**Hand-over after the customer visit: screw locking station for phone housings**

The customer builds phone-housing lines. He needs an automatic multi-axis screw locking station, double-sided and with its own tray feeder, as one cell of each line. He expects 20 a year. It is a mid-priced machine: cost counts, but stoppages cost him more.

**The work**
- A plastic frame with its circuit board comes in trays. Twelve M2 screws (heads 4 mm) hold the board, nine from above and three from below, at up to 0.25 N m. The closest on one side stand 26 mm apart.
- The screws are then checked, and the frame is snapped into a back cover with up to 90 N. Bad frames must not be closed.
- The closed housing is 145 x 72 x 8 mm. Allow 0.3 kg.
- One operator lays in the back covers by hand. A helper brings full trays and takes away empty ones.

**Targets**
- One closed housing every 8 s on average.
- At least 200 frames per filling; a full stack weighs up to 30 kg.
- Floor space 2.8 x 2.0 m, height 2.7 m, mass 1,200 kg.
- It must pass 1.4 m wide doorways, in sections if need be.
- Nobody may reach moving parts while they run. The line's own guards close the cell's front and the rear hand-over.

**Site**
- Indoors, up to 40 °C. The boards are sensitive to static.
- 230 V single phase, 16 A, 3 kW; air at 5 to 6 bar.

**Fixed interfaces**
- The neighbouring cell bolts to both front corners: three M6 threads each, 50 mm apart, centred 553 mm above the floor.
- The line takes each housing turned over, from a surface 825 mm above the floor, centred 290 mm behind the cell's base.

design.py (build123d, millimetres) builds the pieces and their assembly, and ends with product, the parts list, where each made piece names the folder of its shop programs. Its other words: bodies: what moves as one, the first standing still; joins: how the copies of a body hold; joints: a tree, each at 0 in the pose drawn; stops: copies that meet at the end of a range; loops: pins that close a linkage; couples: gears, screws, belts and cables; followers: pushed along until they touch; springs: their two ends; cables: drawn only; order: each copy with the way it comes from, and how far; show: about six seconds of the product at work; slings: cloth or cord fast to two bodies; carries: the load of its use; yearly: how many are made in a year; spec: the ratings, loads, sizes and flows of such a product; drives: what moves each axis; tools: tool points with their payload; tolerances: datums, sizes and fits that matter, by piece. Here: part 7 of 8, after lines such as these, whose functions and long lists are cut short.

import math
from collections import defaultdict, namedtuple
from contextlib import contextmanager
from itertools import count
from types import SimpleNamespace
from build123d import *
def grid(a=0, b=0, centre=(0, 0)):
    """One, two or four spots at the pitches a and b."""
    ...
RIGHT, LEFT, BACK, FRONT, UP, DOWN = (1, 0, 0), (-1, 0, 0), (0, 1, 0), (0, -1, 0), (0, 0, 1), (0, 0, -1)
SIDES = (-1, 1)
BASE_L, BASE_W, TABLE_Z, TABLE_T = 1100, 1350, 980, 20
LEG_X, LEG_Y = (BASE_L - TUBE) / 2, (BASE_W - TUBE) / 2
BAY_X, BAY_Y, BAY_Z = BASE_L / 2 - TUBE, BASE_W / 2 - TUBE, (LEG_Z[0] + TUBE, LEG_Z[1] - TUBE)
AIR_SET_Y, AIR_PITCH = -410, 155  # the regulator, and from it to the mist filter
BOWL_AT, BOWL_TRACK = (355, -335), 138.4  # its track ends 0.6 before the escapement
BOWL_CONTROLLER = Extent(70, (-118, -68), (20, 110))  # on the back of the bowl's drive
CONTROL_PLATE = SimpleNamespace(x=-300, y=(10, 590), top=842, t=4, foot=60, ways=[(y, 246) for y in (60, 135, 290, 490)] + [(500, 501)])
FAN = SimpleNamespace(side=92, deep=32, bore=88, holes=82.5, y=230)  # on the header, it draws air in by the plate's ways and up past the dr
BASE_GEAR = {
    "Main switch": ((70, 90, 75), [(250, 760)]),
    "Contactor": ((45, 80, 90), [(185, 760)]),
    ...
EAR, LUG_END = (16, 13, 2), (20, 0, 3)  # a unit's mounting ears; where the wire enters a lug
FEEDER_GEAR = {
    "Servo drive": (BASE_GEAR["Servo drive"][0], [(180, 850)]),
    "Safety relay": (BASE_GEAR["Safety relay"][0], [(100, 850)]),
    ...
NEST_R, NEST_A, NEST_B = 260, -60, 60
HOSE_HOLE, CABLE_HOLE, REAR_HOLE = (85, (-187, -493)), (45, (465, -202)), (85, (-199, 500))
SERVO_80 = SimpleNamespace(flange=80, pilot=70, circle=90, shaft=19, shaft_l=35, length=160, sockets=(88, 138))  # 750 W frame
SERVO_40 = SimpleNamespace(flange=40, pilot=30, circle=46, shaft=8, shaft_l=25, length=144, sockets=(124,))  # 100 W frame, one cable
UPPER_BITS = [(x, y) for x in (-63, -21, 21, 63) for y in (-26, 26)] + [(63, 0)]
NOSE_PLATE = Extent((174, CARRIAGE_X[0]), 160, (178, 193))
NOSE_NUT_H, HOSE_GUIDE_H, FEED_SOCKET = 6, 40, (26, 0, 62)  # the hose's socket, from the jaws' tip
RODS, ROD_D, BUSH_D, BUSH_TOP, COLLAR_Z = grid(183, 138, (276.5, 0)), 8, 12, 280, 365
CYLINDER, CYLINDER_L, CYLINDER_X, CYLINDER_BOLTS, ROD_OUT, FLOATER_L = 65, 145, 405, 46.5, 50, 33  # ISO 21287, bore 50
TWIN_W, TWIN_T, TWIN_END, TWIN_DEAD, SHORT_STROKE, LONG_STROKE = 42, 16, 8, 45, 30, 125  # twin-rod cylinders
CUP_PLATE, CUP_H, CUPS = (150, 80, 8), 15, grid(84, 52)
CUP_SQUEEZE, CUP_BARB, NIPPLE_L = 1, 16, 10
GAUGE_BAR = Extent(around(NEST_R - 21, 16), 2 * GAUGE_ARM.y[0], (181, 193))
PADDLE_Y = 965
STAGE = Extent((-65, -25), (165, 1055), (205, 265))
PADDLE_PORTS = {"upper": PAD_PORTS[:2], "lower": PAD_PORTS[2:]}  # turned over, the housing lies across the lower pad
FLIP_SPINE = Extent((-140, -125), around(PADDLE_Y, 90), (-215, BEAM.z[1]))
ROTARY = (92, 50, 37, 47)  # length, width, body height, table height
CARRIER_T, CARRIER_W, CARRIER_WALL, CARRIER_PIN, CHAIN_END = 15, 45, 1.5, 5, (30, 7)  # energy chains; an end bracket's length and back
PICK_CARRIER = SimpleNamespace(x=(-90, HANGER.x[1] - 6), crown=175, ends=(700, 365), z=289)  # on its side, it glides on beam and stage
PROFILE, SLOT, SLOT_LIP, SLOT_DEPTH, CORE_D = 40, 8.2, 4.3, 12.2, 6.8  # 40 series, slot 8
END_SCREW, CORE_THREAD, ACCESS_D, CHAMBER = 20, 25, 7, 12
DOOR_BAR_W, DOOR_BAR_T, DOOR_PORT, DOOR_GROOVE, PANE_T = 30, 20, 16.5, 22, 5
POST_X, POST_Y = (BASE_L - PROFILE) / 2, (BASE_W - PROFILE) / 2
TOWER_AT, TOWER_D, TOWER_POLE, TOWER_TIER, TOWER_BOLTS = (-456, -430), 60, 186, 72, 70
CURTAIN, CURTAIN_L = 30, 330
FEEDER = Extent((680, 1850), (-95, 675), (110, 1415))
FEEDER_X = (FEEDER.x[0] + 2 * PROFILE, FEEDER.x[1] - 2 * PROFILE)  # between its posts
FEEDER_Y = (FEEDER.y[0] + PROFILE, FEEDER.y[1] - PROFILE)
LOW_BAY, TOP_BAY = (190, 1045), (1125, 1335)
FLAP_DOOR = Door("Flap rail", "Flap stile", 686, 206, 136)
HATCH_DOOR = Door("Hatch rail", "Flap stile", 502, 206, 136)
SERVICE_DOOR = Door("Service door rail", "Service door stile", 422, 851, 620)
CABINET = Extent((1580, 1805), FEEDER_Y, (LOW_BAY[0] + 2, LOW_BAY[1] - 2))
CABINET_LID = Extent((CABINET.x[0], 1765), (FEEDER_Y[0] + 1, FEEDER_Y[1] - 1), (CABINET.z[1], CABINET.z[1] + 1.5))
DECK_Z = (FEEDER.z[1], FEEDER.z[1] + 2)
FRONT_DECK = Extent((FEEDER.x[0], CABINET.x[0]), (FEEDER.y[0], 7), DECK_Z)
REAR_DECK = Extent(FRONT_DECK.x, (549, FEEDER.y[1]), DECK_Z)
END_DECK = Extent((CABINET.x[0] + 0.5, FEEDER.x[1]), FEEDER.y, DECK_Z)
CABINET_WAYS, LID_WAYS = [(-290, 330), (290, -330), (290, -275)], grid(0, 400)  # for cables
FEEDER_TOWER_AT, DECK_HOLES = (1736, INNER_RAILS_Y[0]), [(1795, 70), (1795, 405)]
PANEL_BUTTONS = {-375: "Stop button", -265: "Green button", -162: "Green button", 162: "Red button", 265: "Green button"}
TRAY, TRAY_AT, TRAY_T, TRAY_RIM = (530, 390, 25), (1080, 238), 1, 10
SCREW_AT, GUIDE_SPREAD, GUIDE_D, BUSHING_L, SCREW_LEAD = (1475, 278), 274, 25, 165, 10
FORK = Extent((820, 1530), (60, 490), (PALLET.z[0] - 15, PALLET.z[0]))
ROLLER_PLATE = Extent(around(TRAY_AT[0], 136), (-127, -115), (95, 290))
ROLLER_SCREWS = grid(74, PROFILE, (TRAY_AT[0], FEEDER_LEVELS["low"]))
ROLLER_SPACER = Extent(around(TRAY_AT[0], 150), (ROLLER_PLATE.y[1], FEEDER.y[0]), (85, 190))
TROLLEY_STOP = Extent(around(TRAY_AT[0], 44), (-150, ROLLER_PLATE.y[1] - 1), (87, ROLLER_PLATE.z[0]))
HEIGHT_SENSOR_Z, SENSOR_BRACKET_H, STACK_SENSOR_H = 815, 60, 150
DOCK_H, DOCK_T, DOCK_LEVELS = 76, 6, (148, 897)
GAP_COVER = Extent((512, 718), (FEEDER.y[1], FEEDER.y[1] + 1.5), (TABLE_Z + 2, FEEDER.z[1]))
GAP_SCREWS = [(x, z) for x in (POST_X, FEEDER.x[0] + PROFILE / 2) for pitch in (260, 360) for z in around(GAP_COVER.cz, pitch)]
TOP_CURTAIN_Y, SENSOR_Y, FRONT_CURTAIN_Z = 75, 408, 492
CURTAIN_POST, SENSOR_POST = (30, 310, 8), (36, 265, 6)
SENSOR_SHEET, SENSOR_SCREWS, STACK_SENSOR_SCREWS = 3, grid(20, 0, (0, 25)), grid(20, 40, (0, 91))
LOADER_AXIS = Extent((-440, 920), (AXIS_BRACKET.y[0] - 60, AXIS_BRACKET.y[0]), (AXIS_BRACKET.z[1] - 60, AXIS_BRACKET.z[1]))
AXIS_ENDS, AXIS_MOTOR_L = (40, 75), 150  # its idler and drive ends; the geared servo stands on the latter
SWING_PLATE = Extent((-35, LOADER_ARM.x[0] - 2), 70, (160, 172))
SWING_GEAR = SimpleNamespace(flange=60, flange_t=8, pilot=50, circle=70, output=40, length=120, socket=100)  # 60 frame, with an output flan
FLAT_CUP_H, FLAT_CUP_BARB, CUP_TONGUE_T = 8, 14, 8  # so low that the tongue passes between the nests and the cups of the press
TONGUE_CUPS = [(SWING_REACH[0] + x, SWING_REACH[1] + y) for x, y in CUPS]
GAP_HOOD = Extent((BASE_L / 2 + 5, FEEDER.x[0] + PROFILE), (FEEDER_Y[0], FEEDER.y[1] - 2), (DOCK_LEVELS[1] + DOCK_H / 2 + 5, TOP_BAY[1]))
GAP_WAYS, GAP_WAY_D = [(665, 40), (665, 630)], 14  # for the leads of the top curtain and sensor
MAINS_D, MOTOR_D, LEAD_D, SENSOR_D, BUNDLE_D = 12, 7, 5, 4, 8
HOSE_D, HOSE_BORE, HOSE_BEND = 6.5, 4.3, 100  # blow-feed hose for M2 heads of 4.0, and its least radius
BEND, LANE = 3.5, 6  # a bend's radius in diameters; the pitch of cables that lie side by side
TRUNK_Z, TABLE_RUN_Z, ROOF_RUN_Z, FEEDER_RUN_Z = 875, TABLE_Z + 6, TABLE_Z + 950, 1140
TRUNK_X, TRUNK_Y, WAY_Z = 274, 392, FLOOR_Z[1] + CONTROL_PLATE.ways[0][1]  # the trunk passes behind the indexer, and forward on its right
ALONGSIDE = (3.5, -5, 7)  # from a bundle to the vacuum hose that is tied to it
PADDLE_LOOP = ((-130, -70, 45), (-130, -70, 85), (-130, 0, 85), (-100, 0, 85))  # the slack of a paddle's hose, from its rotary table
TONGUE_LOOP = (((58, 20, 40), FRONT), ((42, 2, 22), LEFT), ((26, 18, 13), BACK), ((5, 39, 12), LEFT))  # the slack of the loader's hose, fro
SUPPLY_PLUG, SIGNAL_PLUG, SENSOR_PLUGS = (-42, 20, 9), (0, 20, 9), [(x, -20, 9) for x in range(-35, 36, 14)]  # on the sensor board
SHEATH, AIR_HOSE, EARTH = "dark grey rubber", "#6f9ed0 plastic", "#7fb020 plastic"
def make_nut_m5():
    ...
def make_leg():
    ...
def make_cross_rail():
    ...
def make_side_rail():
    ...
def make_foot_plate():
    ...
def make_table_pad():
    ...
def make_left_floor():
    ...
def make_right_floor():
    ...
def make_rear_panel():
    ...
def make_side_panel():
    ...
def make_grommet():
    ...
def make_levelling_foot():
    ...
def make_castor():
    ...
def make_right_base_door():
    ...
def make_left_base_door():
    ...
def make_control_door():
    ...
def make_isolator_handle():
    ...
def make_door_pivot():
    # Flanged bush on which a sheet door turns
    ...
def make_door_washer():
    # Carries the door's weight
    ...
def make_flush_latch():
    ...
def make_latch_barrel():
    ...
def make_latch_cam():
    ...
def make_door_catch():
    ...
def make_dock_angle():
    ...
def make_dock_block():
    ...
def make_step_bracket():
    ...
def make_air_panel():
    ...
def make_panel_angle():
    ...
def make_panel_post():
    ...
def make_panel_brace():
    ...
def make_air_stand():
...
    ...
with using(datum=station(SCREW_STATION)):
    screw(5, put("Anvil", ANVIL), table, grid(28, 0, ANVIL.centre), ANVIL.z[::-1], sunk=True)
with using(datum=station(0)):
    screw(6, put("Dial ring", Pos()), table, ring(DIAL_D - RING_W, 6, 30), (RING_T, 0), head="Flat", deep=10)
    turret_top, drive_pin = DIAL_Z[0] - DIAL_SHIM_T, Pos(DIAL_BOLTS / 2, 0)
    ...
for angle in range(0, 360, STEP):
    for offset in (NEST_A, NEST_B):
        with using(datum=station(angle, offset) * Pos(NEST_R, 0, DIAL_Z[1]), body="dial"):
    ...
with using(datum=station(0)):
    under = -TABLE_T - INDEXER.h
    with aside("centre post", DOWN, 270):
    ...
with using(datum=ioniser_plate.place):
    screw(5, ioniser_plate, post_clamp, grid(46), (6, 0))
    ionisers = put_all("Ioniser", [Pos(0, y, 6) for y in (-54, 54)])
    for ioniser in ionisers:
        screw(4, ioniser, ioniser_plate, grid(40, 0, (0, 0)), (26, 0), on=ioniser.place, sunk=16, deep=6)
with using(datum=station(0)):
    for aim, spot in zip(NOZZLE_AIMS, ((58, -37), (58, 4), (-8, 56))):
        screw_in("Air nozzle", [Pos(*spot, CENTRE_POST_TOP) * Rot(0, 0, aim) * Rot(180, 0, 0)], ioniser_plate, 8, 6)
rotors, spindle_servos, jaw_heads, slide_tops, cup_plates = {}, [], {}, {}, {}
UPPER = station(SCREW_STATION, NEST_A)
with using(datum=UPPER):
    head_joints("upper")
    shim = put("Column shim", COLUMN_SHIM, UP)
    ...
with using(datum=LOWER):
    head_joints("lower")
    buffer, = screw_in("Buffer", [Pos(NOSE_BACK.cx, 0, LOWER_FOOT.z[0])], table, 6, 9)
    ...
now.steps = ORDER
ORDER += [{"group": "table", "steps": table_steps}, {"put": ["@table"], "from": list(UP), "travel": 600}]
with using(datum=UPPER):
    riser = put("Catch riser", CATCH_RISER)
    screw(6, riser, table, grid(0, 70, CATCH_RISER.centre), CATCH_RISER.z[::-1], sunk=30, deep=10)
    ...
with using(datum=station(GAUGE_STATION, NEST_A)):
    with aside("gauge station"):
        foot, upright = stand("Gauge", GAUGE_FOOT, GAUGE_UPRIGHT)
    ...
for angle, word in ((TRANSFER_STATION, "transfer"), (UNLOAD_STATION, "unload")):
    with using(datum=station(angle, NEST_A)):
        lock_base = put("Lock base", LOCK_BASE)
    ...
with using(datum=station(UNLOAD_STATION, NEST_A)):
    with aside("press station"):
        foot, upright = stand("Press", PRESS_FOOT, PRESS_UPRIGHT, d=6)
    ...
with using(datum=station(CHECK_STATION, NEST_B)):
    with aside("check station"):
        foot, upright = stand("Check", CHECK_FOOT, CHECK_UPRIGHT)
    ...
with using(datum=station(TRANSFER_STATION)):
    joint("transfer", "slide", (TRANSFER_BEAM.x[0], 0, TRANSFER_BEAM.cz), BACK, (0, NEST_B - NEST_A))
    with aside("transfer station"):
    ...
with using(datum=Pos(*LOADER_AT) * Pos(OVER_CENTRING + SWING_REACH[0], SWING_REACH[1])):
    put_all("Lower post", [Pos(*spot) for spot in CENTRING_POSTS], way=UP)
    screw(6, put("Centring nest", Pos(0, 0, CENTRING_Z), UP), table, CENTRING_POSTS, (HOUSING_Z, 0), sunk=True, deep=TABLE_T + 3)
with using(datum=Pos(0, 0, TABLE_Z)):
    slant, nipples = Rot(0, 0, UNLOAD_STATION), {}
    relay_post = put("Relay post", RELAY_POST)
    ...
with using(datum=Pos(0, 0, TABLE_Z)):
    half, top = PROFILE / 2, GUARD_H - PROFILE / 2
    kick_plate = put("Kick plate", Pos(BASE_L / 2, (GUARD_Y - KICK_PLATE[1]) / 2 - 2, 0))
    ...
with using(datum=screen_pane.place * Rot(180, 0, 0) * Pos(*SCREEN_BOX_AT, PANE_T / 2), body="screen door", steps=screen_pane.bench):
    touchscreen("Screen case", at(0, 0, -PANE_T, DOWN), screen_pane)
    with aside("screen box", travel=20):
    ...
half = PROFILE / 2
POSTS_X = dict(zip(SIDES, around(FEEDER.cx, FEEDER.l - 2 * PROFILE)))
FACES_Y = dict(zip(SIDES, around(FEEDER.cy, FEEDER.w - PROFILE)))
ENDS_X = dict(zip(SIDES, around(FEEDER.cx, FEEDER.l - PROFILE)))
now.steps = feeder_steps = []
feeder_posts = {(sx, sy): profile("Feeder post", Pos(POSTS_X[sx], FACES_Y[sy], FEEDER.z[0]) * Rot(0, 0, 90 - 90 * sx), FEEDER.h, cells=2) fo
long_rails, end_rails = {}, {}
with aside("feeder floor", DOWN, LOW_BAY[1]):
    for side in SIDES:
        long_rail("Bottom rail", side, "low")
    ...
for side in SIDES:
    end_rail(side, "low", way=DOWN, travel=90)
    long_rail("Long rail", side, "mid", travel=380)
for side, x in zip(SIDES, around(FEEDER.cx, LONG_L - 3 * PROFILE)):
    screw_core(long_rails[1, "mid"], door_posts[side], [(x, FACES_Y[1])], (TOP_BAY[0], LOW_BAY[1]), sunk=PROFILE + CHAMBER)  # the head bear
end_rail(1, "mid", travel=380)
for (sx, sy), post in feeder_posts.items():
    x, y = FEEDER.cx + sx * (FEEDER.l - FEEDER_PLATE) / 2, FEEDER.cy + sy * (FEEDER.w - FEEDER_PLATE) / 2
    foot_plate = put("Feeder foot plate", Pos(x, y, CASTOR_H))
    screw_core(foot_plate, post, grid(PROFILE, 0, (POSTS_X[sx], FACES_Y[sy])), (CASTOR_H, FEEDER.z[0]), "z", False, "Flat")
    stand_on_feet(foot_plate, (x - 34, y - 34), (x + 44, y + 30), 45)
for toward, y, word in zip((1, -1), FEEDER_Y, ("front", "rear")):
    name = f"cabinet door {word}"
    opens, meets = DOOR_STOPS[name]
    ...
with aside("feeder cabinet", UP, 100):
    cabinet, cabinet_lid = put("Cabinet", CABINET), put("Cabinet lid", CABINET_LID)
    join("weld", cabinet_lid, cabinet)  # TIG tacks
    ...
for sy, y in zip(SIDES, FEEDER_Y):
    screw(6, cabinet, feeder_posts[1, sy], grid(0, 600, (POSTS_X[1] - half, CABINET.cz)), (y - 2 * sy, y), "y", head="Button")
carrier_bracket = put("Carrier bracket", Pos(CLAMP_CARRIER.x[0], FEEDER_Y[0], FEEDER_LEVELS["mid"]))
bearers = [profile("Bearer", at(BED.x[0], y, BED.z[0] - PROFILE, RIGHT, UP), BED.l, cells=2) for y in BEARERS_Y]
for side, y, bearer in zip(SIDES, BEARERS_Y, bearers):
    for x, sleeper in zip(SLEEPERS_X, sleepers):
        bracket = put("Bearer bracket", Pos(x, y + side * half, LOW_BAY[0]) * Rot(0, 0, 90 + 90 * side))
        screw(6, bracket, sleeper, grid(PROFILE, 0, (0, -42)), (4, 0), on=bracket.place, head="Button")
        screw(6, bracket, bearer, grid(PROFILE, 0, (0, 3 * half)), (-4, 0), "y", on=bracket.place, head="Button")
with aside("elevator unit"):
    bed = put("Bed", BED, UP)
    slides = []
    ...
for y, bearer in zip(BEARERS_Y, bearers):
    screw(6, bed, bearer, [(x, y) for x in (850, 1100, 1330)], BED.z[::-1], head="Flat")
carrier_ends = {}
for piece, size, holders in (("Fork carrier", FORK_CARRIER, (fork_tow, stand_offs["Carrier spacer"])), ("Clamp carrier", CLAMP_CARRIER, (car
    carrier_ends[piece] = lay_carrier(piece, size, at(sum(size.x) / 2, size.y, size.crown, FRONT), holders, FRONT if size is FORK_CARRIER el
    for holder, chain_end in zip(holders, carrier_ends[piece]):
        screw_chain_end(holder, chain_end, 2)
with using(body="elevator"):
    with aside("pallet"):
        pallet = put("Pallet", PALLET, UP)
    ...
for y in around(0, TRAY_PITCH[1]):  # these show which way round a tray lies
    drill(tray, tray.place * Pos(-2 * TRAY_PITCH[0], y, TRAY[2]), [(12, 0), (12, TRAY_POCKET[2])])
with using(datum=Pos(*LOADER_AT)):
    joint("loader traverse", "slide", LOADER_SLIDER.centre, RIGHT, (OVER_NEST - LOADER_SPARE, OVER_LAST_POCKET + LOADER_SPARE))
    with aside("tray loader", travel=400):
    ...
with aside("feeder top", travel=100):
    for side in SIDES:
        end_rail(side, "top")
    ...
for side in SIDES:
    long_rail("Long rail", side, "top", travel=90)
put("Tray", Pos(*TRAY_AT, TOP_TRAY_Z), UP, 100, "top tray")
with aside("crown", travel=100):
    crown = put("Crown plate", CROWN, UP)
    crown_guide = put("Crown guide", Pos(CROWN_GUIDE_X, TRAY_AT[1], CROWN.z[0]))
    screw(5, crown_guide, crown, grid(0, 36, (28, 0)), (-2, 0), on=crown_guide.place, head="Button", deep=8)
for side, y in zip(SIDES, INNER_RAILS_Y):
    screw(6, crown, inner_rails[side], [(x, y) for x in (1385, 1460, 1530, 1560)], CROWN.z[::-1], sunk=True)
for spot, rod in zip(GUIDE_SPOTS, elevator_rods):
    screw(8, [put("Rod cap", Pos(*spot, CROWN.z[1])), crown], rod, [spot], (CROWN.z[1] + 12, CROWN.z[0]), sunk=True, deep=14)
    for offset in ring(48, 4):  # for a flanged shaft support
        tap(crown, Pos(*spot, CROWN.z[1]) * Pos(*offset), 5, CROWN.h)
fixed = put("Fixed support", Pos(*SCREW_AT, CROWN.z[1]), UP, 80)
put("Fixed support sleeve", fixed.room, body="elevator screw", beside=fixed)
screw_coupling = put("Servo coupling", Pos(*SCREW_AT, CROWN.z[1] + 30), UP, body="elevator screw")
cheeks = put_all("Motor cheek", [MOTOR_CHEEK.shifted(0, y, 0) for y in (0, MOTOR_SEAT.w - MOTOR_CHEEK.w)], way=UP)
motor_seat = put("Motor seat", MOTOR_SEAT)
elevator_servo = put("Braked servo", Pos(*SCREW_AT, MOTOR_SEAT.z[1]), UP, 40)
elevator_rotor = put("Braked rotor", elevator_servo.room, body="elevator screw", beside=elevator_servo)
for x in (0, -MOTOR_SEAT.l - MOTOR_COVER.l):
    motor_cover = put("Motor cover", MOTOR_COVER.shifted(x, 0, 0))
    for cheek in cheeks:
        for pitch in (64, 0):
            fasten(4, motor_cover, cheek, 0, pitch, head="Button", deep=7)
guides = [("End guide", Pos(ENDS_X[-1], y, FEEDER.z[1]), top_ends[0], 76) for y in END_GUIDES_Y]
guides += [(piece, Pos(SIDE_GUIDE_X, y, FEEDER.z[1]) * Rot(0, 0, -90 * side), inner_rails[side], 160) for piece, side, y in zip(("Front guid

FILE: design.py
for piece, place, rail, pitch in guides:
    screw(5, put(piece, place), rail, grid(0, pitch) + grid(), (2, 0), on=place, head="Button")
for piece, room, side in (("Front deck", FRONT_DECK, -1), ("Rear deck", REAR_DECK, 1)):
    screw(5, put(piece, room), long_rails[side, "top"], [(x, FACES_Y[side]) for x in range(785, 1536, 250)], DECK_Z[::-1], head="Button")
end_deck = put("End deck", END_DECK)
screw(5, end_deck, top_ends[1], [(ENDS_X[1], FEEDER.cy + y) for y in (-285, 0, 285)], DECK_Z[::-1], head="Button")
for side in SIDES:
    screw(5, end_deck, long_rails[side, "top"], [(1645, FACES_Y[side])], DECK_Z[::-1], head="Button")
bush_holes("Cable bush 16", end_deck, [Pos(*spot, DECK_Z[1]) for spot in DECK_HOLES])
feeder_tower = tower_light(Pos(*FEEDER_TOWER_AT, DECK_Z[1]), end_deck, END_DECK.h, 2)
screw(5, [feeder_tower, end_deck], inner_rails[-1], grid(TOWER_BOLTS), (4, -END_DECK.h), on=feeder_tower.place, head="Button")
drill(inner_rails[-1], Pos(*FEEDER_TOWER_AT, FEEDER.z[1]), [(ACCESS_D / 2, 0), (ACCESS_D / 2, PROFILE)])  # for the tower light's lead

# ---------------------------------------------------------------- Layout: feeder panel, doors and sensors
with using(datum=at(FEEDER.cx, FEEDER.y[0], sum(TOP_BAY) / 2, FRONT)):
    operator_panel = put("Operator panel", Pos(), UP, 40)
    for side, level in zip(SIDES, ("mid", "top")):
        edge = side * (TOP_BAY[1] - TOP_BAY[0]) / 2
        screw(5, operator_panel, long_rails[-1, level], grid(840, 0, (0, -half)), (edge - 2 * side, edge), "y", head="Button")
        if side < 0:
            onward((0, 0, -100))
    touchscreen("Panel screen case", Pos(), operator_panel)
    for x, piece in PANEL_BUTTONS.items():
        join("snap", put(piece, Pos(x, 0, 0), UP, 45), operator_panel)
with using(datum=at(FEEDER.x[1], FACES_Y[1], sum(TOP_BAY) / 2, RIGHT, FRONT)):
    framed_door("feeder flap", FLAP_DOOR, "Flap pane", feeder_posts[1, 1], top_ends[1])
for side, word in zip(SIDES, ("left", "right")):
    with using(datum=at(POSTS_X[side] - side * half, FEEDER.y[1], sum(TOP_BAY) / 2, BACK, (-side, 0, 0))):
        framed_door(f"{word} hatch", HATCH_DOOR, "Hatch pane", feeder_posts[side, 1], long_rails[1, "top"])
    with using(datum=at(POSTS_X[side] - 5 * side * half, FEEDER.y[1], sum(LOW_BAY) / 2, BACK, (-side, 0, 0))):
        framed_door(f"{word} service door", SERVICE_DOOR, "Service door pane", door_posts[side], long_rails[1, "mid"])
for side, x in zip(SIDES, FEEDER.x):
    with using(datum=Pos(x, 0, FEEDER.z[1]) * Rot(0, 0, 90 - 90 * side)):  # x points away from the feeder
        y, (_, long, t) = side * TOP_CURTAIN_Y, CURTAIN_POST
        curtain_post = put("Curtain post", at(0, y, long / 2 - 75, RIGHT))
        screw(5, curtain_post, end_rails[side, "top"], grid(0, PROFILE, (y, -PROFILE)), (t, 0), "x", head="Button")
        screw(5, curtain_post, put("Light curtain", at(-CURTAIN / 2, y, 16, UP, LEFT)), grid(0, 100, (y, 140)), (t, 0), "x", head="Button")
        sensor_post = put("Sensor post", Pos(0, side * SENSOR_Y, -45))
        screw(5, sensor_post, end_rails[side, "top"], SENSOR_SCREWS, (SENSOR_POST[2], 0), "x", on=sensor_post.place, head="Button")
        photo_sensor(sensor_post, *SENSOR_POST[1:])
    with using(datum=at(POSTS_X[side] - side * 8, FEEDER.y[0], FRONT_CURTAIN_Z + CURTAIN_L / 2, (0, 0, side), (side, 0, 0))):
        bracket = put("Curtain bracket", Pos())
        screw(5, bracket, feeder_posts[side, -1], grid(0, 160, (28, 0)), (-2, 0), "y", head="Button")
        screw(5, bracket, put("Light curtain", at(-CURTAIN / 2, -20, -CURTAIN_L / 2, UP, LEFT)), grid(0, 160, (-20, 0)), (2, 0), "x", head="Button")
roller_spacer, roller_plate = put("Roller spacer", ROLLER_SPACER, FRONT), put("Roller plate", ROLLER_PLATE)
screw(6, [roller_plate, roller_spacer], long_rails[-1, "low"], ROLLER_SCREWS, (ROLLER_PLATE.y[0], FEEDER.y[0]), "y")
fasten(4, put("Trolley stop", TROLLEY_STOP), roller_plate, 26, shift=(0, -1))
sensor_post = put("Sensor bracket", Pos(FEEDER_X[0] + SENSOR_SHEET, FACES_Y[-1], HEIGHT_SENSOR_Z) * Rot(0, 0, 180))
screw(5, sensor_post, feeder_posts[-1, -1], grid(0, 22, (0, 22)), (0, SENSOR_SHEET), "x", on=sensor_post.place, head="Button")
photo_sensor(sensor_post, SENSOR_BRACKET_H)
for side, x in zip(SIDES, ROLLER_PLATE.x):
    screw_in("Guide roller", [at(x, ROLLER_PLATE.cy, ROLLER_PLATE.z[1] - 15, (side, 0, 0))], roller_plate, 6, 16)
gap_hood = put("Gap hood", Pos(GAP_HOOD.cx, GAP_HOOD.y[0], GAP_HOOD.z[1]), LEFT, 60)
screw(5, gap_hood, top_ends[0], [(ENDS_X[-1], FEEDER.cy + y) for y in (-220, 0, 220)], (GAP_HOOD.z[1] - PANE_T, GAP_HOOD.z[1]), head="Button")
screw(5, gap_hood, feeder_posts[-1, -1], [(ENDS_X[-1], GAP_HOOD.cz + z) for z in (-150, 0, 150)], (GAP_HOOD.y[0] + PANE_T, GAP_HOOD.y[0]), "y", head="Button")

# ---------------------------------------------------------------- Layout: docking
now.steps = ORDER
ORDER += [{"group": "feeder", "steps": feeder_steps}, {"put": ["@feeder"], "from": list(RIGHT), "travel": 350}]
for level, z in zip(LEVELS, DOCK_LEVELS):
    post_spots = grid(PROFILE, 40, (POSTS_X[-1], z))
    dock = put("Front dock plate", Pos(BASE_L / 2, FEEDER.y[0], z), FRONT)
    screw(6, dock, feeder_posts[-1, -1], post_spots, (FEEDER.y[0] - DOCK_T, FEEDER.y[0]), "y", head="Button")
    screw(6, dock, base_rails["x", 1, level], grid(0, 36, (-30, LEVELS[level])), (BASE_L / 2 + DOCK_T, BASE_L / 2), "x", head="Button", deep=7)
    dock = put("Rear dock plate", Pos(BAY_X, FEEDER.y[1], z))
    screw(6, dock, feeder_posts[-1, 1], post_spots, (FEEDER.y[1] + DOCK_T, FEEDER.y[1]), "y", head="Button")
    screw(6, dock, legs[1, 1], grid(PROFILE, PROFILE, (LEG_X, z)), (FEEDER.y[1] + DOCK_T, FEEDER.y[1]), "y", head="Button", deep=7)
gap_cover = put("Gap cover", GAP_COVER)
for x, post in ((POST_X, guard_posts[1, 1]), (ENDS_X[-1], feeder_posts[-1, 1])):
    screw(5, gap_cover, post, [spot for spot in GAP_SCREWS if spot[0] == x], GAP_COVER.y[::-1], "y", head="Button")


# ---------------------------------------------------------------- Layout: wiring of the control plate
# The supply ends on the terminal strip, with its earth on the earth bar; live and neutral go on to the isolator.
cable(MAINS_D, *from_terminals(52), dict(x=-215), on("Grommet-1", z=-120), on("Grommet-1", z=40))
isolator_inlet = port("Main switch-1", -1, 0, 50)
cable(MAINS_D, *from_terminals(78), dict(x=-225), dict(y=120, z=672), above(isolator_inlet, 672), isolator_inlet)
cable(SENSOR_D, port("Terminal strip-1", -1, 40, 12), on(plate_lug, *LUG_END), finish=EARTH)
cable(SENSOR_D, *from_terminals(-117), *into_lug(base_lug, WAY_Z), finish=EARTH)
cable(SENSOR_D, *from_terminals(-135), dict(x=on(table_lug)[0]), dict(z=on(table_lug, *LUG_END)[2]), on(table_lug, *LUG_END), finish=EARTH)
jumper(MOTOR_D, port("Main switch-1", 1, -10), port("Contactor-1"), 840)
jumper(LEAD_D, port("Main switch-1", 1, 15, 45), port("Power supply-1", 1, 15, 45), 855)
jumper(LEAD_D, port("Power supply-1", 1, -15), port("Safety relay-1"), 845)
jumper(LEAD_D, port("Power supply-1", 1, -15, 45), port("Controller-1", 1, 85, 45), 855)
jumper(SENSOR_D, port("Safety relay-1", -1, 10, 60), port("Contactor-1", -1, -10, 60), 680)
jumper(MOTOR_D, port("Contactor-1", -1, 10), port("Servo drive-1", 1, 15), 680)
jumper(LEAD_D, port("Controller-1", -1, -60), port("Spindle drive-3", 1, -35), 690)
jumper(LEAD_D, port("Safety relay-1", -1, -10, 95), port("Servo drive-1", 1, 25, 95), 686)  # safe torque off
jumper(SENSOR_D, port("Safety relay-1", -1, -15, 40), port("Controller-1", -1, 80, 40), 686)
bus = [f"Servo drive-{k}" for k in (1, 2, 3)] + [f"Spindle drive-{k}" for k in (1, 2, 3)]
for first, second in zip(bus, bus[1:]):  # mains, then EtherCAT with safe torque off
    jumper(MOTOR_D, port(first, 1, -10, 80), port(second, 1, 10, 80), 665)
    jumper(LEAD_D, port(first, 1, -10, 45), port(second, 1, 10, 45), 660)
jumper(LEAD_D, port("Spindle drive-3", -1), port("Valve terminal-1", 1, 60), 420)
jumper(MOTOR_D, port("Servo drive-3", -1), port("Terminal strip-1", 1, 40), 420)
cable(LEAD_D, on("Controller-1", -100, 20, 45), dict(y=on("Sensor board-1")[1]), on("Sensor board-1", *SIGNAL_PLUG))
cable(SENSOR_D, port("Controller-1", 1, -90, 55), dict(z=835), dict(y=on("Sensor board-1", *SUPPLY_PLUG)[1]), on("Sensor board-1", *SUPPLY_PLUG[:2], 45), on("Sensor board-1", *SUPPLY_PLUG))
for k, plug in enumerate(SENSOR_PLUGS):  # reed switches of both heads and the transfer
    cable(SENSOR_D, on("Sensor board-1", *plug), dict(x=CONTROL_PLATE.x - 185), dict(z=on("Valve terminal-1")[2]), dict(x=CONTROL_PLATE.x - BASE_GEAR["Valve terminal"][0][2]))
cable(LEAD_D, *from_terminals(-145, -6), dict(x=250), (BOWL_AT[0], -150, 240), dict(y=BOWL_AT[1] - BOWL_CONTROLLER.y[0]))

# ---------------------------------------------------------------- Layout: motor cables and screw hoses
for d, z, out in zip((MOTOR_D, LEAD_D), SERVO_80.sockets, (130, 145)):
    socket = on(dial_servo, 0, -SERVO_80.flange / 2 - 5, z)
    cable(d, *under_table(port("Servo drive-1", 1, -20, out), socket, socket[2]))
HOSE_EYE, HOSE_SIDE = (433, 171), 122  # the hose bracket's two holes, and where the screw hoses hang, at the upper head's station
outlets = [on(distributor, x, y, 70) for x in range(-30, 31, 12) for y in (28, 48)]
for k, (servo, jaw_head, nipple) in enumerate(zip(spindle_servos, jaw_heads["upper"] + jaw_heads["lower"], outlets)):
    start, (row, file) = port(f"Spindle drive-{k // 4 + 1}", 1, 20 * (k % 4) - 30, 128 + LANE * (k % 3)), divmod(k, 3)
    mouth, rise, side = on(jaw_head, *FEED_SOCKET), LANE * (row - 1), LANE * (file - 1)
    if servo.body == "upper head":
        socket, (x, y) = on(servo, 0, -23, SERVO_40.sockets[0] + 8), UPPER_BITS[k]
        cable(LEAD_D, *under_table(start, lane(HOSE_HOLE, k, shift=(-14, -8)), TRUNK_Z + rise), dict(z=TABLE_Z + 837 + rise),
              spot_of((HOSE_EYE[0] - 60, HOSE_EYE[1] - 18 + side, 837 + rise), UPPER), "upper head", spot_of((NEST_R + x + side, 100, 895), UPPER),
              above(socket, TABLE_Z + 895), socket)
        riser, guide = lane(HOSE_HOLE, k, HOSE_D + 1, (12, 4)), (UPPER.inverse() * Pos(*mouth)).position
        # Two opposed arcs lead the hose out from under the spindle plate to the side of the head
        out = Vector(max(guide.X, RODS[0][0] + 45) if y > 0 else guide.X, HOSE_SIDE + (HOSE_D + 1) * ((y > 0) - (y < 0)))
        slope = math.acos(1 - (out - Vector(guide.X, guide.Y)).length / (2 * HOSE_BEND + 12))
        leg, top = (HOSE_BEND + 6) * math.tan(slope / 2), NOSE_PLATE.z[1] + HOSE_GUIDE_H
        crest, crossing = 743 + (HOSE_D + 1) * (row - 1), 760 + (HOSE_D + 1) * (row - 1)
        cable(HOSE_D, nipple, dict(z=crossing), above(riser, crossing), dict(z=TABLE_Z + crest), spot_of((NEST_R - 8 * row, HOSE_SIDE + 8 * (file - 1), crest), UPPER), "upper nose",
              spot_of((out.X, out.Y, top + leg * (1 + 2 * math.cos(slope))), UPPER), above(mouth, TABLE_Z + top + leg), mouth, finish="clear", radius=HOSE_BEND)
    else:
        socket = on(servo, 0, -SERVO_40.flange / 2 - 5, SERVO_40.sockets[0])
        cable(LEAD_D, *under_table(start, (200, -240 + side), TRUNK_Z - 12), (60, -240 + side, 720), "lower head", above(on(servo, 0, -100), 670), dict(z=socket[2]), socket)
        cable(HOSE_D, nipple, dict(z=720), "lower nose", above(mouth, 738), mouth, finish="clear", radius=HOSE_BEND)
x, y = lane(HOSE_HOLE, 1, shift=(-20, -8))
cable(SENSOR_D, *from_terminals(-129), dict(x=-245), dict(z=TRUNK_Z - 12), dict(x=-200, y=TRUNK_Y), dict(x=TRUNK_X), dict(y=y), dict(x=x), dict(z=TABLE_Z + 851),
      spot_of((HOSE_EYE[0] - 60, HOSE_EYE[1] - 18, 851), UPPER), "upper head", *into_lug(upper_lug, TABLE_Z + 830), finish=EARTH)
cable(SENSOR_D, *from_terminals(-123), dict(x=60), dict(y=-260), dict(z=700), "lower head", *into_lug(lower_lug, 660, 70), finish=EARTH)
for k, unit in enumerate(("Servo drive-2", "Servo drive-3")):  # the two sliders of the unloader's stage
    spot = in_hole(REAR_HOLE, 2, k - 1)
    cable(MOTOR_D, *under_table(port(unit, 1, 0, 135), spot, TRUNK_Z + 8 * k), dict(z=TABLE_Z + 160), dict(y=290 + 20 * k), dict(x=-100), dict(z=TABLE_Z + STAGE.cz), dict(x=STAGE.x[0]))

# ---------------------------------------------------------------- Layout: air; a bundle serves one cylinder with two 4 mm hoses and a reed-switch lead
valve_ports = count()
cable(MAINS_D, on("Grommet-2", z=40), dict(x=440), (0, 308, 640), dict(y=-560), above(on(air_unit, 150, 0, 28), 640), on(air_unit, 150, 0, 28), on(air_unit, 90, 0, 28), finish=AIR_HOSE)
cable(10, port("Valve terminal-1", 1, 65, 40), dict(z=WAY_Z + 13), dict(y=308), dict(x=on(air_unit, z=28)[0]), dict(y=150), on(air_unit, -250 - AIR_PITCH, 0, 28), on(air_unit, -50 - AIR_PITCH, 0, 28), finish=AIR_HOSE)
cable(BUNDLE_D, port("Valve terminal-1", 1, 100, 50), dict(z=WAY_Z - 14), dict(y=292), dict(x=225), dict(y=-535), dict(z=464), dict(x=307), finish=AIR_HOSE)
lock_port = on("Short cylinder-1", -SHORT_STROKE - TWIN_DEAD, 0, TWIN_T / 2)
SLIDE_WAYS = {  # from a hole of the table to above each slide
    "gauge slide": (in_hole(CABLE_HOLE, -1, -1), dict(z=TABLE_RUN_Z + 20), dict(x=200, y=-470), dict(z=1215), above(slide_tops["gauge slide"], 1215)),
    "transfer lift": (in_hole(CABLE_HOLE, -1, 0), dict(z=1100), dict(x=400, z=1170), dict(z=1380), "transfer", above(slide_tops["transfer lift"], 1380)),
    "press slide": (in_hole(REAR_HOLE, 1, -2), dict(z=TABLE_RUN_Z + 20), dict(x=200, y=470), dict(z=1325), above(slide_tops["press slide"], 1325)),
    "check slide": (in_hole(REAR_HOLE, -1, -1), dict(z=1260), above(slide_tops["check slide"], 1260)),
    "outer lift": (in_hole(REAR_HOLE, 1, 1), dict(z=1330), dict(x=15, y=600), dict(y=720), dict(y=800, z=1400), "outer traverse", above(slide_tops["outer lift"], 1300)),
    "inner lift": ("inner traverse", on(pick_ends[1], 16), dict(y=400), dict(x=40), above(slide_tops["inner lift"], TABLE_Z + PICK_CARRIER.z)),
}
for body, way in SLIDE_WAYS.items():
    lines = [(BUNDLE_D, route(*way, slide_tops[body]), SHEATH)]
    if body in cup_plates:  # its cups are teed together, and have a vacuum hose from an ejector of their own
        cups = [on(cup_plates[body], *spot, CUP_BARB) for spot in CUPS]
        for first, second, spot in ((0, 2, (0, -45)), (1, 3, (0, 45)), (0, 1, (-54, 0))):
            cable(SENSOR_D, body, cups[first], on(cup_plates[body], *spot, CUP_BARB), cups[second], finish=AIR_HOSE)
        hose = route(*way, shift=ALONGSIDE)
        lines.append((SENSOR_D, hose[:-1] + [body, above(cups[2], hose[-1].Z), cups[2]], AIR_HOSE))
    for d, points, finish in lines:
        if body == "inner lift":  # these come out of the carrier
            cable(d, *points, finish=finish)
        else:
            air_line(d, points, finish)
into_carrier = (in_hole(REAR_HOLE, 2, 1), dict(z=1274), dict(x=-140, y=600), dict(y=750), dict(x=-77), dict(y=PICK_CARRIER.ends[0]))
air_line(SENSOR_D, route(*into_carrier, shift=ALONGSIDE), AIR_HOSE)
for way in (into_carrier,
            (in_hole(CABLE_HOLE, 0, -1), dict(z=1180), dict(x=446, y=-344), dict(z=1222)),
            (in_hole(CABLE_HOLE, -1, 1), dict(z=lock_port[2]), dict(y=NEST_A), lock_port),
            (in_hole(REAR_HOLE, 1, -3), dict(z=TABLE_RUN_Z + 36), dict(x=120, y=420), on("Short cylinder-2", -60, -60, TWIN_T / 2), on("Short cylinder-2", -60, -TWIN_W / 2, TWIN_T / 2)),
            (in_hole(HOSE_HOLE, -1, 3), dict(z=TABLE_Z + 68), spot_of((462, 96, 68), UPPER), on("Long cylinder-1", -8, TWIN_W / 2, TWIN_T / 2))):
    air_line(BUNDLE_D, route(*way))
# Each head's cylinder has two hoses of 8 x 5.5 and a lead to its reed switches
for k, (d, z, finish) in enumerate(((8, 12, AIR_HOSE), (SENSOR_D, CYLINDER_L / 2, SHEATH), (8, CYLINDER_L - 12, AIR_HOSE))):
    inlet = [on(upper_cylinder, x, 0, z) for x in (85, CYLINDER / 2)]
    air_line(d, route(in_hole(HOSE_HOLE, -2, 3 - k), dict(z=inlet[0][2]), *inlet), finish)
    inlet = [on(lower_cylinder, -x, 0, z) for x in (85, CYLINDER / 2)]
    cable(d, *from_valves(), dict(x=-180 - 9 * k), dict(y=150), dict(z=inlet[0][2]), dict(y=-40), *inlet, finish=finish)
for side, ioniser, nozzle in zip(SIDES, ionisers, ("Air nozzle-2", "Air nozzle-3")):  # the first nozzle sits right under its ioniser
    x, y, _ = on(ioniser_plate, 0, side * 4.5)
    inlet, outlet = on(ioniser, 0, side * 12, 26), on(ioniser, 8, -side * 12, 26)
    cable(BUNDLE_D, *from_valves(), dict(x=x), dict(z=760), dict(y=y), dict(z=TABLE_Z + 165), above(inlet, TABLE_Z + 165), inlet)
    cable(SENSOR_D, outlet, dict(z=TABLE_Z + 146), above(on(nozzle), TABLE_Z + 146), on(nozzle, z=-5), finish=AIR_HOSE, radius=3 * SENSOR_D)
# The flip unit: a bundle each for the lift and both rotary tables, and a vacuum hose for each pad
air_line(BUNDLE_D, route(in_hole(REAR_HOLE, 0, 2), dict(z=1256), dict(x=-150, y=600), dict(y=PADDLE_Y - 90), dict(x=-104, z=1160), dict(z=1100), dict(y=FLIP_SPINE.y[0])))
for k, word in enumerate(PADDLE_PORTS, 1):
    rotary = f"Rotary body-{k}"
    way = (in_hole(REAR_HOLE, -1.5 * k, 2), dict(z=1256 - 18 * k), dict(x=-146, y=600), dict(y=PADDLE_Y - 90 - 15 * k), dict(x=-104 - 14 * k, z=1130),
           *((dict(z=900), "paddle lift") if word == "lower" else ()), on(rotary, -90 - 15 * k, 0, 12))
    air_line(BUNDLE_D, route(*way, on(rotary, -ROTARY[0] / 2, 0, 12)))
    ends = [[on(nipple, z=NIPPLE_L + out) for out in (20, 0)] for nipple in nipples[word]]
    air_line(SENSOR_D, route(*route(*way, shift=ALONGSIDE), *(on(rotary, *corner) for corner in PADDLE_LOOP)), AIR_HOSE)
    onto_nipple(nipples[word][0])
    for end in ends[1:]:
        cable(SENSOR_D, f"{word} paddle", *ends[0][::-1], *end, finish=AIR_HOSE)
air_line(SENSOR_D, route(in_hole(REAR_HOLE, 3, -2), dict(z=TABLE_RUN_Z + 12), dict(x=on(relay_nipple)[0]), dict(y=on(relay_nipple)[1]), on(relay_nipple, z=NIPPLE_L)), AIR_HOSE)
cable(SENSOR_D, slide_tops["gauge slide"], dict(z=1205), "gauge slide", above(on("Gauge bar-2"), 1205), on("Gauge bar-2", z=GAUGE_BAR.h / 2))
for first, second in ((1, 2), (2, 4), (4, 3)):
    start, end = (on(f"Height probe-{n}", z=-GAUGE_BAR.h) for n in (first, second))
    cable(SENSOR_D, "gauge slide", start, dict(z=1190), above(end, 1190), end)

# ---------------------------------------------------------------- Layout: safety devices, screen and tower light of the guard
cable(LEAD_D, port("Safety relay-1", 1, 0, 70), dict(z=950), dict(y=400), dict(x=-575), dict(z=850), dict(y=0), on("Stop button-1", z=-38))
for k in (1, 2):
    jumper(SENSOR_D, on("Stop button-1", 0, 6 * k - 9, -38), on(f"Start button-{k}", z=-38), 856)
cable(LEAD_D, *under_table(port("Safety relay-1", 1, 10, 85), in_hole(REAR_HOLE, -3, 0), TRUNK_Z + 20), dict(z=TABLE_RUN_Z + 30), dict(x=-470, y=617), dict(x=-520))
for k, (start, end) in enumerate(((port("Safety relay-1", 1, 10, 70), on(air_unit, -30 - AIR_PITCH, 60, 28)), (port("Controller-1", 1, -30, 50), on(air_unit, 30 - AIR_PITCH, 22.5, 28)))):
    # The dump valve's coil, and its pressure switch
    cable(LEAD_D, *from_controls(start, TRUNK_Z + 30), dict(z=500 + LANE * k), dict(x=end[0], y=0), dict(y=end[1]), end)
left_catch, right_catch = on("Door catch-1", -20, 14, 12), on("Door catch-2", 20, 14, 12)
cable(SENSOR_D, on("Safety relay-1", 0, -20, BASE_GEAR["Safety relay"][0][2]), dict(x=-482), dict(z=left_catch[2]), dict(y=left_catch[1]), left_catch)
cable(SENSOR_D, *under_table(port("Safety relay-1", 1, 10, 55), (440, right_catch[1]), TRUNK_Z + 12), dict(z=right_catch[2]), right_catch)
GUARD_LEADS = [
    ("Safety relay-1", dict(x=-480, y=-617), dict(x=-520)),
    ("Controller-1", dict(x=-504), dict(z=ROOF_RUN_Z), dict(y=TOWER_AT[1]), dict(x=TOWER_AT[0]), on(guard_tower, z=TOWER_POLE - 10)),
    ("Controller-1", dict(x=-498), dict(z=1765), "screen door", dict(x=-464, y=-540), dict(y=-330), on("Screen case-1", -7, -40, -70), on("Screen case-1", -7, -40, -30)),
    ("Controller-1", dict(x=-492), dict(z=1850), "screen door", dict(y=-466)),
    ("Safety relay-1", dict(x=-486), dict(z=ROOF_RUN_Z - 8), dict(y=-200), dict(x=-500, y=-130), dict(y=-77)),
]
for k, (unit, *way) in enumerate(GUARD_LEADS):
    spot = (HOSE_HOLE[1][0] + LANE * (k - 2), HOSE_HOLE[1][1] - 30)
    cable(LEAD_D, *under_table(port(unit, 1, -12, 26 + 7 * k), spot, TRUNK_Z + 55), dict(z=TABLE_RUN_Z + 14), dict(y=-628), *way)
for first, second, *corners in ((6, 5), (5, 3, (-470, 595)), (3, 4), (4, 2, (470, 595)), (2, 1)):  # the door contacts lie in series
    (start, lead), (end, tail) = ([on(f"Guard switch-{n}", 0, -32, z) for z in (-20, -40)] for n in (first, second))
    cable(SENSOR_D, start, lead, *(above(corner, lead[2]) for corner in corners), tail, end)

# ---------------------------------------------------------------- Layout: cables of the feeder
LID_HOLES = [(CABINET_LID.cx + x, CABINET_LID.cy + y) for x, y in LID_WAYS]
cable(MAINS_D, *from_terminals(65), dict(x=-200), (400, 508, 402), dict(x=620), dict(z=240), dict(x=760, y=580), dict(x=1440), dict(x=1520, z=287), dict(x=1680),
      dict(z=440), above(port("Terminal strip-2", -1, 100, 15), 440), port("Terminal strip-2", -1, 100, 15))
LINKS = [  # 24 V, EtherCAT, two safety channels each way, and air from behind the dump valve
    (from_controls(port("Power supply-1", 1, 0, 85), TRUNK_Z + 45), port("Terminal strip-2", -1, 135, 22), SHEATH),
    (from_controls(port("Controller-1", 1, -70, 40), TRUNK_Z + 45), port("Remote station-1", -1, 45, 58), SHEATH),
    (from_controls(port("Safety relay-1", 1, -10, 92), TRUNK_Z + 36), port("Safety relay-2", -1, 0, 70), SHEATH),
    ([*from_valves(), dict(x=-200)], port("Remote station-1", -1, 60, 58), AIR_HOSE),
]
for k, ((u, v), (start, end, finish)) in enumerate(zip(grid(11, 11), LINKS), 4):
    way_y, way_z = CABINET.cy + CABINET_WAYS[2][0] + u, CABINET.cz + CABINET_WAYS[2][1] + v
    cable(BUNDLE_D, *start[:-1], dict(x=-40), on(f"Grommet-{k}", z=-120), dict(x=650 + v), dict(z=266 + v), dict(x=760, y=way_y), dict(x=1400), dict(x=1500, z=way_z),
          dict(x=1720 + u), dict(y=end[1], z=400 + v), dict(x=end[0]), end, finish=finish)
jumper(LEAD_D, port("Terminal strip-2", 1, 20, 25), port("Safety relay-2", -1, 0, 25), 720)
jumper(LEAD_D, port("Terminal strip-2", 1, 100, 25), port("Servo drive-4", -1, 20, 45), 700)  # 24 V for its logic and the brake
jumper(LEAD_D, port("Remote station-1", 1, 65, 15), port("Servo drive-4", 1, -20, 25), 965)  # EtherCAT
jumper(LEAD_D, port("Safety relay-2", -1, 12, 90), port("Servo drive-4", -1, -15, 90), 735)  # safe torque off
jumper(SENSOR_D, port("Safety relay-2", -1, -12, 42), port("Remote station-1", -1, 68, 42), 770)  # the valves' supply
cable(SENSOR_D, port("Terminal strip-2", -1, 0, 12), on(cabinet_lug, *LUG_END), finish=EARTH)
jumper(MOTOR_D, port("Terminal strip-2", 1, 60, 15), port("Servo drive-4", -1), 680)
jumper(LEAD_D, port("Terminal strip-2", 1, 0, 15), port("Remote station-1", -1), 680)
cable(LEAD_D, on("Remote station-1", -75, 20, 45), dict(y=on("Sensor board-2")[1]), on("Sensor board-2", *SIGNAL_PLUG))
cable(SENSOR_D, port("Remote station-1", 1, -65, 55), dict(z=925), dict(y=on("Sensor board-2", *SUPPLY_PLUG)[1]), on("Sensor board-2", *SUPPLY_PLUG[:2], 45), on("Sensor board-2", *SUPPLY_PLUG))
for d, z, side in zip((MOTOR_D, LEAD_D), SERVO_80.sockets, (-4, 4)):  # motor with brake, and encoder
    socket = on(elevator_servo, 0, -SERVO_80.flange / 2 - 5, z)
    cable(d, port("Servo drive-4", 1, 20 + side, 90), dict(z=FEEDER_RUN_Z + 60), dict(x=SCREW_AT[0] + 66, y=SCREW_AT[1] + side), dict(z=socket[2]), dict(y=socket[1] - 30), dict(x=socket[0]), socket)
FEEDER_LEADS = {  # from these units through the cabinet's lid
    "Safety relay-2": [  # stop button, three bars of the light curtains, and the door contacts
        (dict(y=-35), dict(z=1200), dict(x=940), above(on("Stop button-2", z=-60), 1230), on("Stop button-2", z=-38)),
        (dict(x=DECK_HOLES[0][0], y=DECK_HOLES[0][1]), dict(z=1450), dict(x=1818)),
        (dict(y=-45), dict(x=GAP_WAYS[0][0]), dict(y=GAP_WAYS[0][1]), dict(z=1440), dict(x=695), dict(y=60)),
        (dict(y=-40), dict(x=768), dict(z=910), dict(y=-115), dict(x=745, z=870), dict(z=832)),
        (dict(x=1780, y=65), dict(z=1330), dict(x=1804)),
        (dict(y=590), dict(x=1375), dict(y=627), dict(z=1330), dict(x=1345, y=611), dict(x=1318), dict(y=629)),
        (dict(y=580), dict(x=1318), dict(z=1040), dict(y=629))],
    "Remote station-1": [  # screen, push buttons, drawer lock and tower light
        (dict(y=-30), dict(z=1230), dict(x=1265), on("Panel screen case-1", z=-30)),
        (dict(y=-22), dict(z=1224), on("Green button-3", 4, -6, -73), on("Green button-3", 4, -6, -38)),
        (dict(y=-20), dict(x=775), dict(z=455), dict(y=12), dict(x=805)),
        (above(FEEDER_TOWER_AT, FEEDER_RUN_Z), on(feeder_tower, z=TOWER_POLE - 10))],
    "Sensor board-2": [
        (dict(x=DECK_HOLES[1][0], y=DECK_HOLES[1][1]), dict(z=1641), dict(x=1820)),
        (dict(y=600), dict(x=GAP_WAYS[1][0]), dict(y=GAP_WAYS[1][1]), dict(z=1352), dict(y=SENSOR_Y), dict(z=1641), dict(x=690)),
        (dict(y=-36), dict(x=777), dict(z=881), dict(y=-58))],
}
lid_places = count()
for unit, ways in FEEDER_LEADS.items():
    for k, way in enumerate(ways):
        row, file = divmod(next(lid_places), 3)
        spot = (LID_HOLES[0][0] + LANE * (row - 2), LID_HOLES[0][1] + LANE * (file - 1))
        if unit == "Sensor board-2":
            start = [on(unit, *SENSOR_PLUGS[k + 1]), on(unit, *SENSOR_PLUGS[k + 1][:2], 62), dict(z=900)]
        else:
            start = [port(unit, 1, 0, 25 + 10 * k), dict(z=990)]
        cable(SENSOR_D, *start, above(spot, 990), dict(z=FEEDER_RUN_Z), *way)
cable(SENSOR_D, on("Safety relay-2", 0, -18, FEEDER_GEAR["Safety relay"][0][2]), dict(x=1732), dict(y=-115), dict(x=1750, z=815), dict(x=1772))  # the fourth bar
for first, second in ((4, 2), (5, 3)):
    cable(SENSOR_D, *(on(f"Door switch-{n}", 0, -32, z) for n, z in ((first, -6), (first, -24), (second, -24), (second, -6))))
panel_buttons = ["Green button-1", "Green button-2", "Red button-1", "Green button-3"]
for first, second in zip(panel_buttons, panel_buttons[1:]):
    cable(SENSOR_D, on(first, 4, 0, -38), on(first, 4, 0, -55), on(second, -4, 0, -55), on(second, -4, 0, -38))
for k, (d, piece, across) in enumerate(((SENSOR_D, "Fork carrier", 0), (BUNDLE_D, "Clamp carrier", -10), (BUNDLE_D, "Clamp carrier", 10))):
    fixed_end = Vector(on(carrier_ends[piece][1], 14)) - Vector(0, across, 0)
    cable(d, on("Remote station-1", 0, 10 * k, 80), dict(x=1700), dict(z=947), dict(y=9 - 9 * k), dict(x=1570), above(fixed_end, 947), fixed_end)
clamp_end = Vector(on(carrier_ends["Clamp carrier"][0], 14))
cable(BUNDLE_D, clamp_end - Vector(0, 10, 0), dict(z=1358), dict(x=TRAY_AT[0] + TWIN_W / 2))
cable(BUNDLE_D, clamp_end + Vector(0, 10, 0), dict(z=1358), dict(x=1560), dict(y=516), dict(x=TRAY_AT[0] + TWIN_W / 2))
cable(SENSOR_D, "elevator", on(carrier_ends["Fork carrier"][0], 14), dict(z=FORK.z[1] + 6), dict(y=on(pallet_sensor)[1]), on(pallet_sensor, 10, 0, 6))
cable(SENSOR_D, on("Sensor board-2", *SENSOR_PLUGS[0]), dict(x=1640), dict(y=-10), dict(z=937), dict(x=1562), dict(y=70, z=900), dict(z=330), dict(y=-30, z=290), dict(x=1330), "drawer",
      dict(x=1275, y=8, z=330), dict(z=508), dict(y=24))


# ---------------------------------------------------------------- Layout: control of the screw supply
for k, (y, plug) in enumerate(((-580, on(distributor, -40, 38, 44)), (-170, on(bowl, BOWL_CONTROLLER.x[1], *BOWL_CONTROLLER.centre[1:])))):
    cable(LEAD_D, *under_table(port("Controller-1", 1, -50 - LANE * k, 58), (225, y), TRUNK_Z), dict(z=plug[2]), dict(y=plug[1]), plug)

# ---------------------------------------------------------------- Layout: cables and hoses of the tray loader
jumper(MOTOR_D, port("Servo drive-4", 1, -10, 130), port("Spindle drive-4", 1, 10, 130), 970)  # mains
jumper(LEAD_D, port("Servo drive-4", 1, -10, 45), port("Spindle drive-4", 1, 10, 45), 960)  # EtherCAT with safe torque off
jumper(LEAD_D, port("Terminal strip-2", 1, 130, 25), port("Spindle drive-4", -1, 20, 45), 660)  # 24 V for its logic
lid_spots, socket = grid(20, 12, LID_HOLES[1]), on(loader_axis, (LOADER_AXIS.l - AXIS_ENDS[1] + SERVO_40.flange) / 2, 0, AXIS_MOTOR_L)
cable(LEAD_D, port("Spindle drive-4", 1, 0, 100), dict(z=1000), above(lid_spots[3], 1000), dict(z=1080), (1720, socket[1], 1080), dict(z=socket[2]), socket)
cable(SENSOR_D, on("Sensor board-2", *SENSOR_PLUGS[4]), on("Sensor board-2", *SENSOR_PLUGS[4][:2], 45), dict(z=1010), (LID_HOLES[0][0], LID_HOLES[0][1] + 2 * LANE, 1010),
      dict(z=1070), dict(y=530), dict(x=1140), dict(z=on(level_sensor)[2]), dict(y=on(level_sensor, z=6)[1]), on(level_sensor, 0, -17, 6))
swing_socket, barbs = on(swing_servo, 0, SERVO_40.flange / 2 + 3, SWING_GEAR.socket + 8), [on(tongue, *spot, FLAT_CUP_BARB - 2) for spot in TONGUE_CUPS]
LOADER_LINES = [  # from the cabinet through the chain, to the lift, the swing and the cups
    (BUNDLE_D, port("Remote station-1", 1, 20, 55), slide_tops["loader lift"], (), SHEATH),
    (LEAD_D, port("Spindle drive-4", 1, 20, 80), swing_socket, (dict(x=swing_socket[0]), "loader lift"), SHEATH),
    (SENSOR_D, port("Remote station-1", 1, 40, 55), on(swing_servo, 31, SWING_PLATE.w / 2 + 7), ("loader lift",), AIR_HOSE),
]

for k, (d, start, end, last, finish) in enumerate(LOADER_LINES):
    inlet, outlet = (Vector(on(chain_end, CHAIN_END[1] + CARRIER_T / 2)) + Vector(0, 2 * LANE * (k - 1), 0) for chain_end in loader_ends)
    cable(d, start, dict(z=1005 + LANE * k), above(lid_spots[k], 1005 + LANE * k), dict(z=1100), dict(y=548 + 10 * k), dict(x=inlet.X - 125 + 3 * LANE * k),
          dict(y=FEEDER_Y[1] - 9), dict(z=inlet.Z), dict(x=inlet.X - 25, y=inlet.Y), inlet, finish=finish)
    cable(d, "loader traverse", outlet, dict(x=outlet.X - 30 - 2 * LANE * k), dict(y=535),
          dict(x=slide_tops["loader lift"][0] - 15 * k, y=480, z=outlet.Z + LANE), dict(y=end[1]), *last, end, finish=finish)
# The vacuum hose goes on in a slack loop round the posts, and the cups are teed together.
CABLES[-1]["through"] += [[tongue.body, on(tongue, *spot), list(way)] for spot, way in TONGUE_LOOP] + [[tongue.body, barbs[2], list(LEFT)]]
for first, second in ((2, 0), (0, 1), (1, 3)):
    cable(SENSOR_D, "loader swing", barbs[first], barbs[second], finish=AIR_HOSE)


# ---------------------------------------------------------------- Layout: lead of the cabinet fan
fan_socket = on(fan, FAN.side / 2, 0, FAN.deep / 2)
cable(SENSOR_D, port("Controller-1", 1, 15, 60), dict(z=fan_socket[2]), dict(x=fan_socket[0]), fan_socket)


if __name__ == "__main__":
    assembly = Compound(children=[
        *copies("Foot plate", make_foot_plate()),  # Foot plate
        *copies("Leg", make_leg()),  # Leg
        *copies("Side rail", make_side_rail()),  # Side rail
        *copies("Cross rail", make_cross_rail()),  # Cross rail
        *copies("Table pad", make_table_pad()),  # Table pad
        *copies("Left floor", make_left_floor()),  # Left floor
        *copies("Right floor", make_right_floor()),  # Right floor
        *copies("Supply bar", make_supply_bar()),  # Supply bar
        *copies("Rear panel", make_rear_panel()),  # Rear panel
        *copies("Side panel", make_side_panel()),  # Side panel
        *copies("Air stand", make_air_stand()),  # Air stand
        *copies("Control wall", make_control_wall()),  # Control wall
        *copies("Control header", make_control_header()),  # Control header
        *copies("Cable entry", make_cable_entry()),  # Cable entry
        *copies("Cabinet fan", make_cabinet_fan()),  # Cabinet fan
        *copies("Grommet", make_grommet()),  # Grommet
        *copies("Levelling foot", make_levelling_foot()),  # Levelling foot
        *copies("Castor", make_castor()),  # Castor
        *copies("Dock angle", make_dock_angle()),  # Dock angle
        *copies("Dock block", make_dock_block()),  # Dock block
        *copies("Step bracket", make_step_bracket()),  # Step bracket
        *copies("Earth lug", make_earth_lug()),  # Earth lug
        *copies("Control plate", make_control_plate()),  # Control plate
        *copies("Plate bush 60", make_plate_bush_60()),  # Plate bush 60
        *copies("Main switch", make_main_switch()),  # Main switch
        *copies("Contactor", make_contactor()),  # Contactor
        *copies("Power supply", make_power_supply()),  # Power supply
        *copies("Safety relay", make_safety_relay()),  # Safety relay
        *copies("Controller", make_controller()),  # Controller
        *copies("Servo drive", make_servo_drive()),  # Servo drive
        *copies("Spindle drive", make_spindle_drive()),  # Spindle drive
        *copies("Terminal strip", make_terminal_strip()),  # Terminal strip
        *copies("Valve terminal", make_valve_terminal()),  # Valve terminal
        *copies("Standoff", make_standoff()),  # Standoff
        *copies("Sensor board", make_sensor_board()),  # Sensor board
        *copies("Nut M5", make_nut_m5()),  # Nut M5
        *copies("Plate stay", make_plate_stay()),  # Plate stay
        *copies("Button bar", make_button_bar()),  # Button bar
        *copies("Start button", make_start_button()),  # Start button
        *copies("Stop button", make_stop_button()),  # Stop button
        *copies("Air unit", make_air_unit()),  # Air unit
        *copies("Panel angle", make_panel_angle()),  # Panel angle
        *copies("Air panel", make_air_panel()),  # Air panel
        *copies("Panel post", make_panel_post()),  # Panel post
        *copies("Panel brace", make_panel_brace()),  # Panel brace
        *copies("Door catch", make_door_catch()),  # Door catch
        *copies("Left base door", make_left_base_door()),  # Left base door
        *copies("Flush latch", make_flush_latch()),  # Flush latch
        *copies("Door washer", make_door_washer()),  # Door washer
        *copies("Door pivot", make_door_pivot()),  # Door pivot
        *copies("Control door", make_control_door()),  # Control door
        *copies("Cabinet latch", make_cabinet_latch()),  # Cabinet latch
        *copies("Latch barrel", make_latch_barrel()),  # Latch barrel
        *copies("Latch cam", make_latch_cam()),  # Latch cam
        *copies("Isolator handle", make_isolator_handle()),  # Isolator handle
        *copies("Right base door", make_right_base_door()),  # Right base door
        *copies("Supply pad", make_supply_pad()),  # Supply pad
        *copies("Supply plate", make_supply_plate()),  # Supply plate
        *copies("Shuttle post", make_shuttle_post()),  # Shuttle post
        *copies("Shuttle plate", make_shuttle_plate()),  # Shuttle plate
        *copies("Bowl feeder", make_bowl_feeder()),  # Bowl feeder
        *copies("Screw distributor", make_screw_distributor()),  # Screw distributor
        *copies("Table plate", make_table_plate()),  # Table plate
        *copies("Hole liner 85", make_hole_liner_85()),  # Hole liner 85
        *copies("Hole liner 45", make_hole_liner_45()),  # Hole liner 45
        *copies("Cable hanger", make_cable_hanger()),  # Cable hanger
        *copies("Indexer housing", make_indexer_housing()),  # Indexer housing
        *copies("Indexer turret", make_indexer_turret()),  # Indexer turret
        *copies("Indexer cam", make_indexer_cam()),  # Indexer cam
        *copies("Servo coupling", make_servo_coupling()),  # Servo coupling
        *copies("Braked servo", make_braked_servo()),  # Braked servo
        *copies("Braked rotor", make_braked_rotor()),  # Braked rotor
        *copies("Anvil", make_anvil()),  # Anvil
        *copies("Dial ring", make_dial_ring()),  # Dial ring
        *copies("Dowel", make_dowel()),  # Dowel
        *copies("Dial shim", make_dial_shim()),  # Dial shim
        *copies("Dial", make_dial()),  # Dial
        *copies("Dial plug", make_dial_plug()),  # Dial plug
        *copies("Nest base", make_nest_base()),  # Nest base
        *copies("Nest", make_nest()),  # Nest
        *copies("Ball plunger", make_ball_plunger()),  # Ball plunger
        *copies("Board frame", make_board_frame()),  # Board frame
        *copies("Back cover", make_back_cover()),  # Back cover
        *copies("Post flange", make_post_flange()),  # Post flange
        *copies("Centre post", make_centre_post()),  # Centre post
        *copies("Hole liner 22", make_hole_liner_22()),  # Hole liner 22
        *copies("Post clamp", make_post_clamp()),  # Post clamp
        *copies("Ioniser plate", make_ioniser_plate()),  # Ioniser plate
        *copies("Ioniser", make_ioniser()),  # Ioniser
        *copies("Air nozzle", make_air_nozzle()),  # Air nozzle
        *copies("Column shim", make_column_shim()),  # Column shim
        *copies("Column foot", make_column_foot()),  # Column foot
        *copies("Column", make_column()),  # Column
        *copies("Column rib", make_column_rib()),  # Column rib
        *copies("Upper rail", make_upper_rail()),  # Upper rail
        *copies("Rail block", make_rail_block()),  # Rail block
        *copies("Stop block", make_stop_block()),  # Stop block
        *copies("Buffer", make_buffer()),  # Buffer
        *copies("Jack block", make_jack_block()),  # Jack block
        *copies("Spindle plate", make_spindle_plate()),  # Spindle plate
        *copies("Head back", make_head_back()),  # Head back
        *copies("Bearing 688 outer", make_bearing_688_outer()),  # Bearing 688 outer
        *copies("Bearing 688 inner", make_bearing_688_inner()),  # Bearing 688 inner
        *copies("Bearing spacer", make_bearing_spacer()),  # Bearing spacer
        *copies("Spindle", make_spindle()),  # Spindle
        *copies("Bit holder", make_bit_holder()),  # Bit holder
        *copies("Holder spring", make_holder_spring()),  # Holder spring
        *copies("Bit collet", make_bit_collet()),  # Bit collet
        *copies("Upper bit", make_upper_bit()),  # Upper bit
        *copies("Jointed shaft", make_jointed_shaft()),  # Jointed shaft
        *copies("Lower yoke", make_lower_yoke()),  # Lower yoke
        *copies("Joint cross", make_joint_cross()),  # Joint cross
        *copies("Cardan shaft", make_cardan_shaft()),  # Cardan shaft
        *copies("Upper yoke", make_upper_yoke()),  # Upper yoke
        *copies("Head side", make_head_side()),  # Head side
        *copies("Middle plate", make_middle_plate()),  # Middle plate
        *copies("Lift block", make_lift_block()),  # Lift block
        *copies("Floating joint", make_floating_joint()),  # Floating joint
        *copies("Spindle coupling", make_spindle_coupling()),  # Spindle coupling
        *copies("Head post", make_head_post()),  # Head post
        *copies("Motor plate", make_motor_plate()),  # Motor plate
        *copies("Spindle servo", make_spindle_servo()),  # Spindle servo
        *copies("Spindle rotor", make_spindle_rotor()),  # Spindle rotor
        *copies("Guide rod", make_guide_rod()),  # Guide rod
        *copies("Rod collar", make_rod_collar()),  # Rod collar
        *copies("Nose spring", make_nose_spring()),  # Nose spring
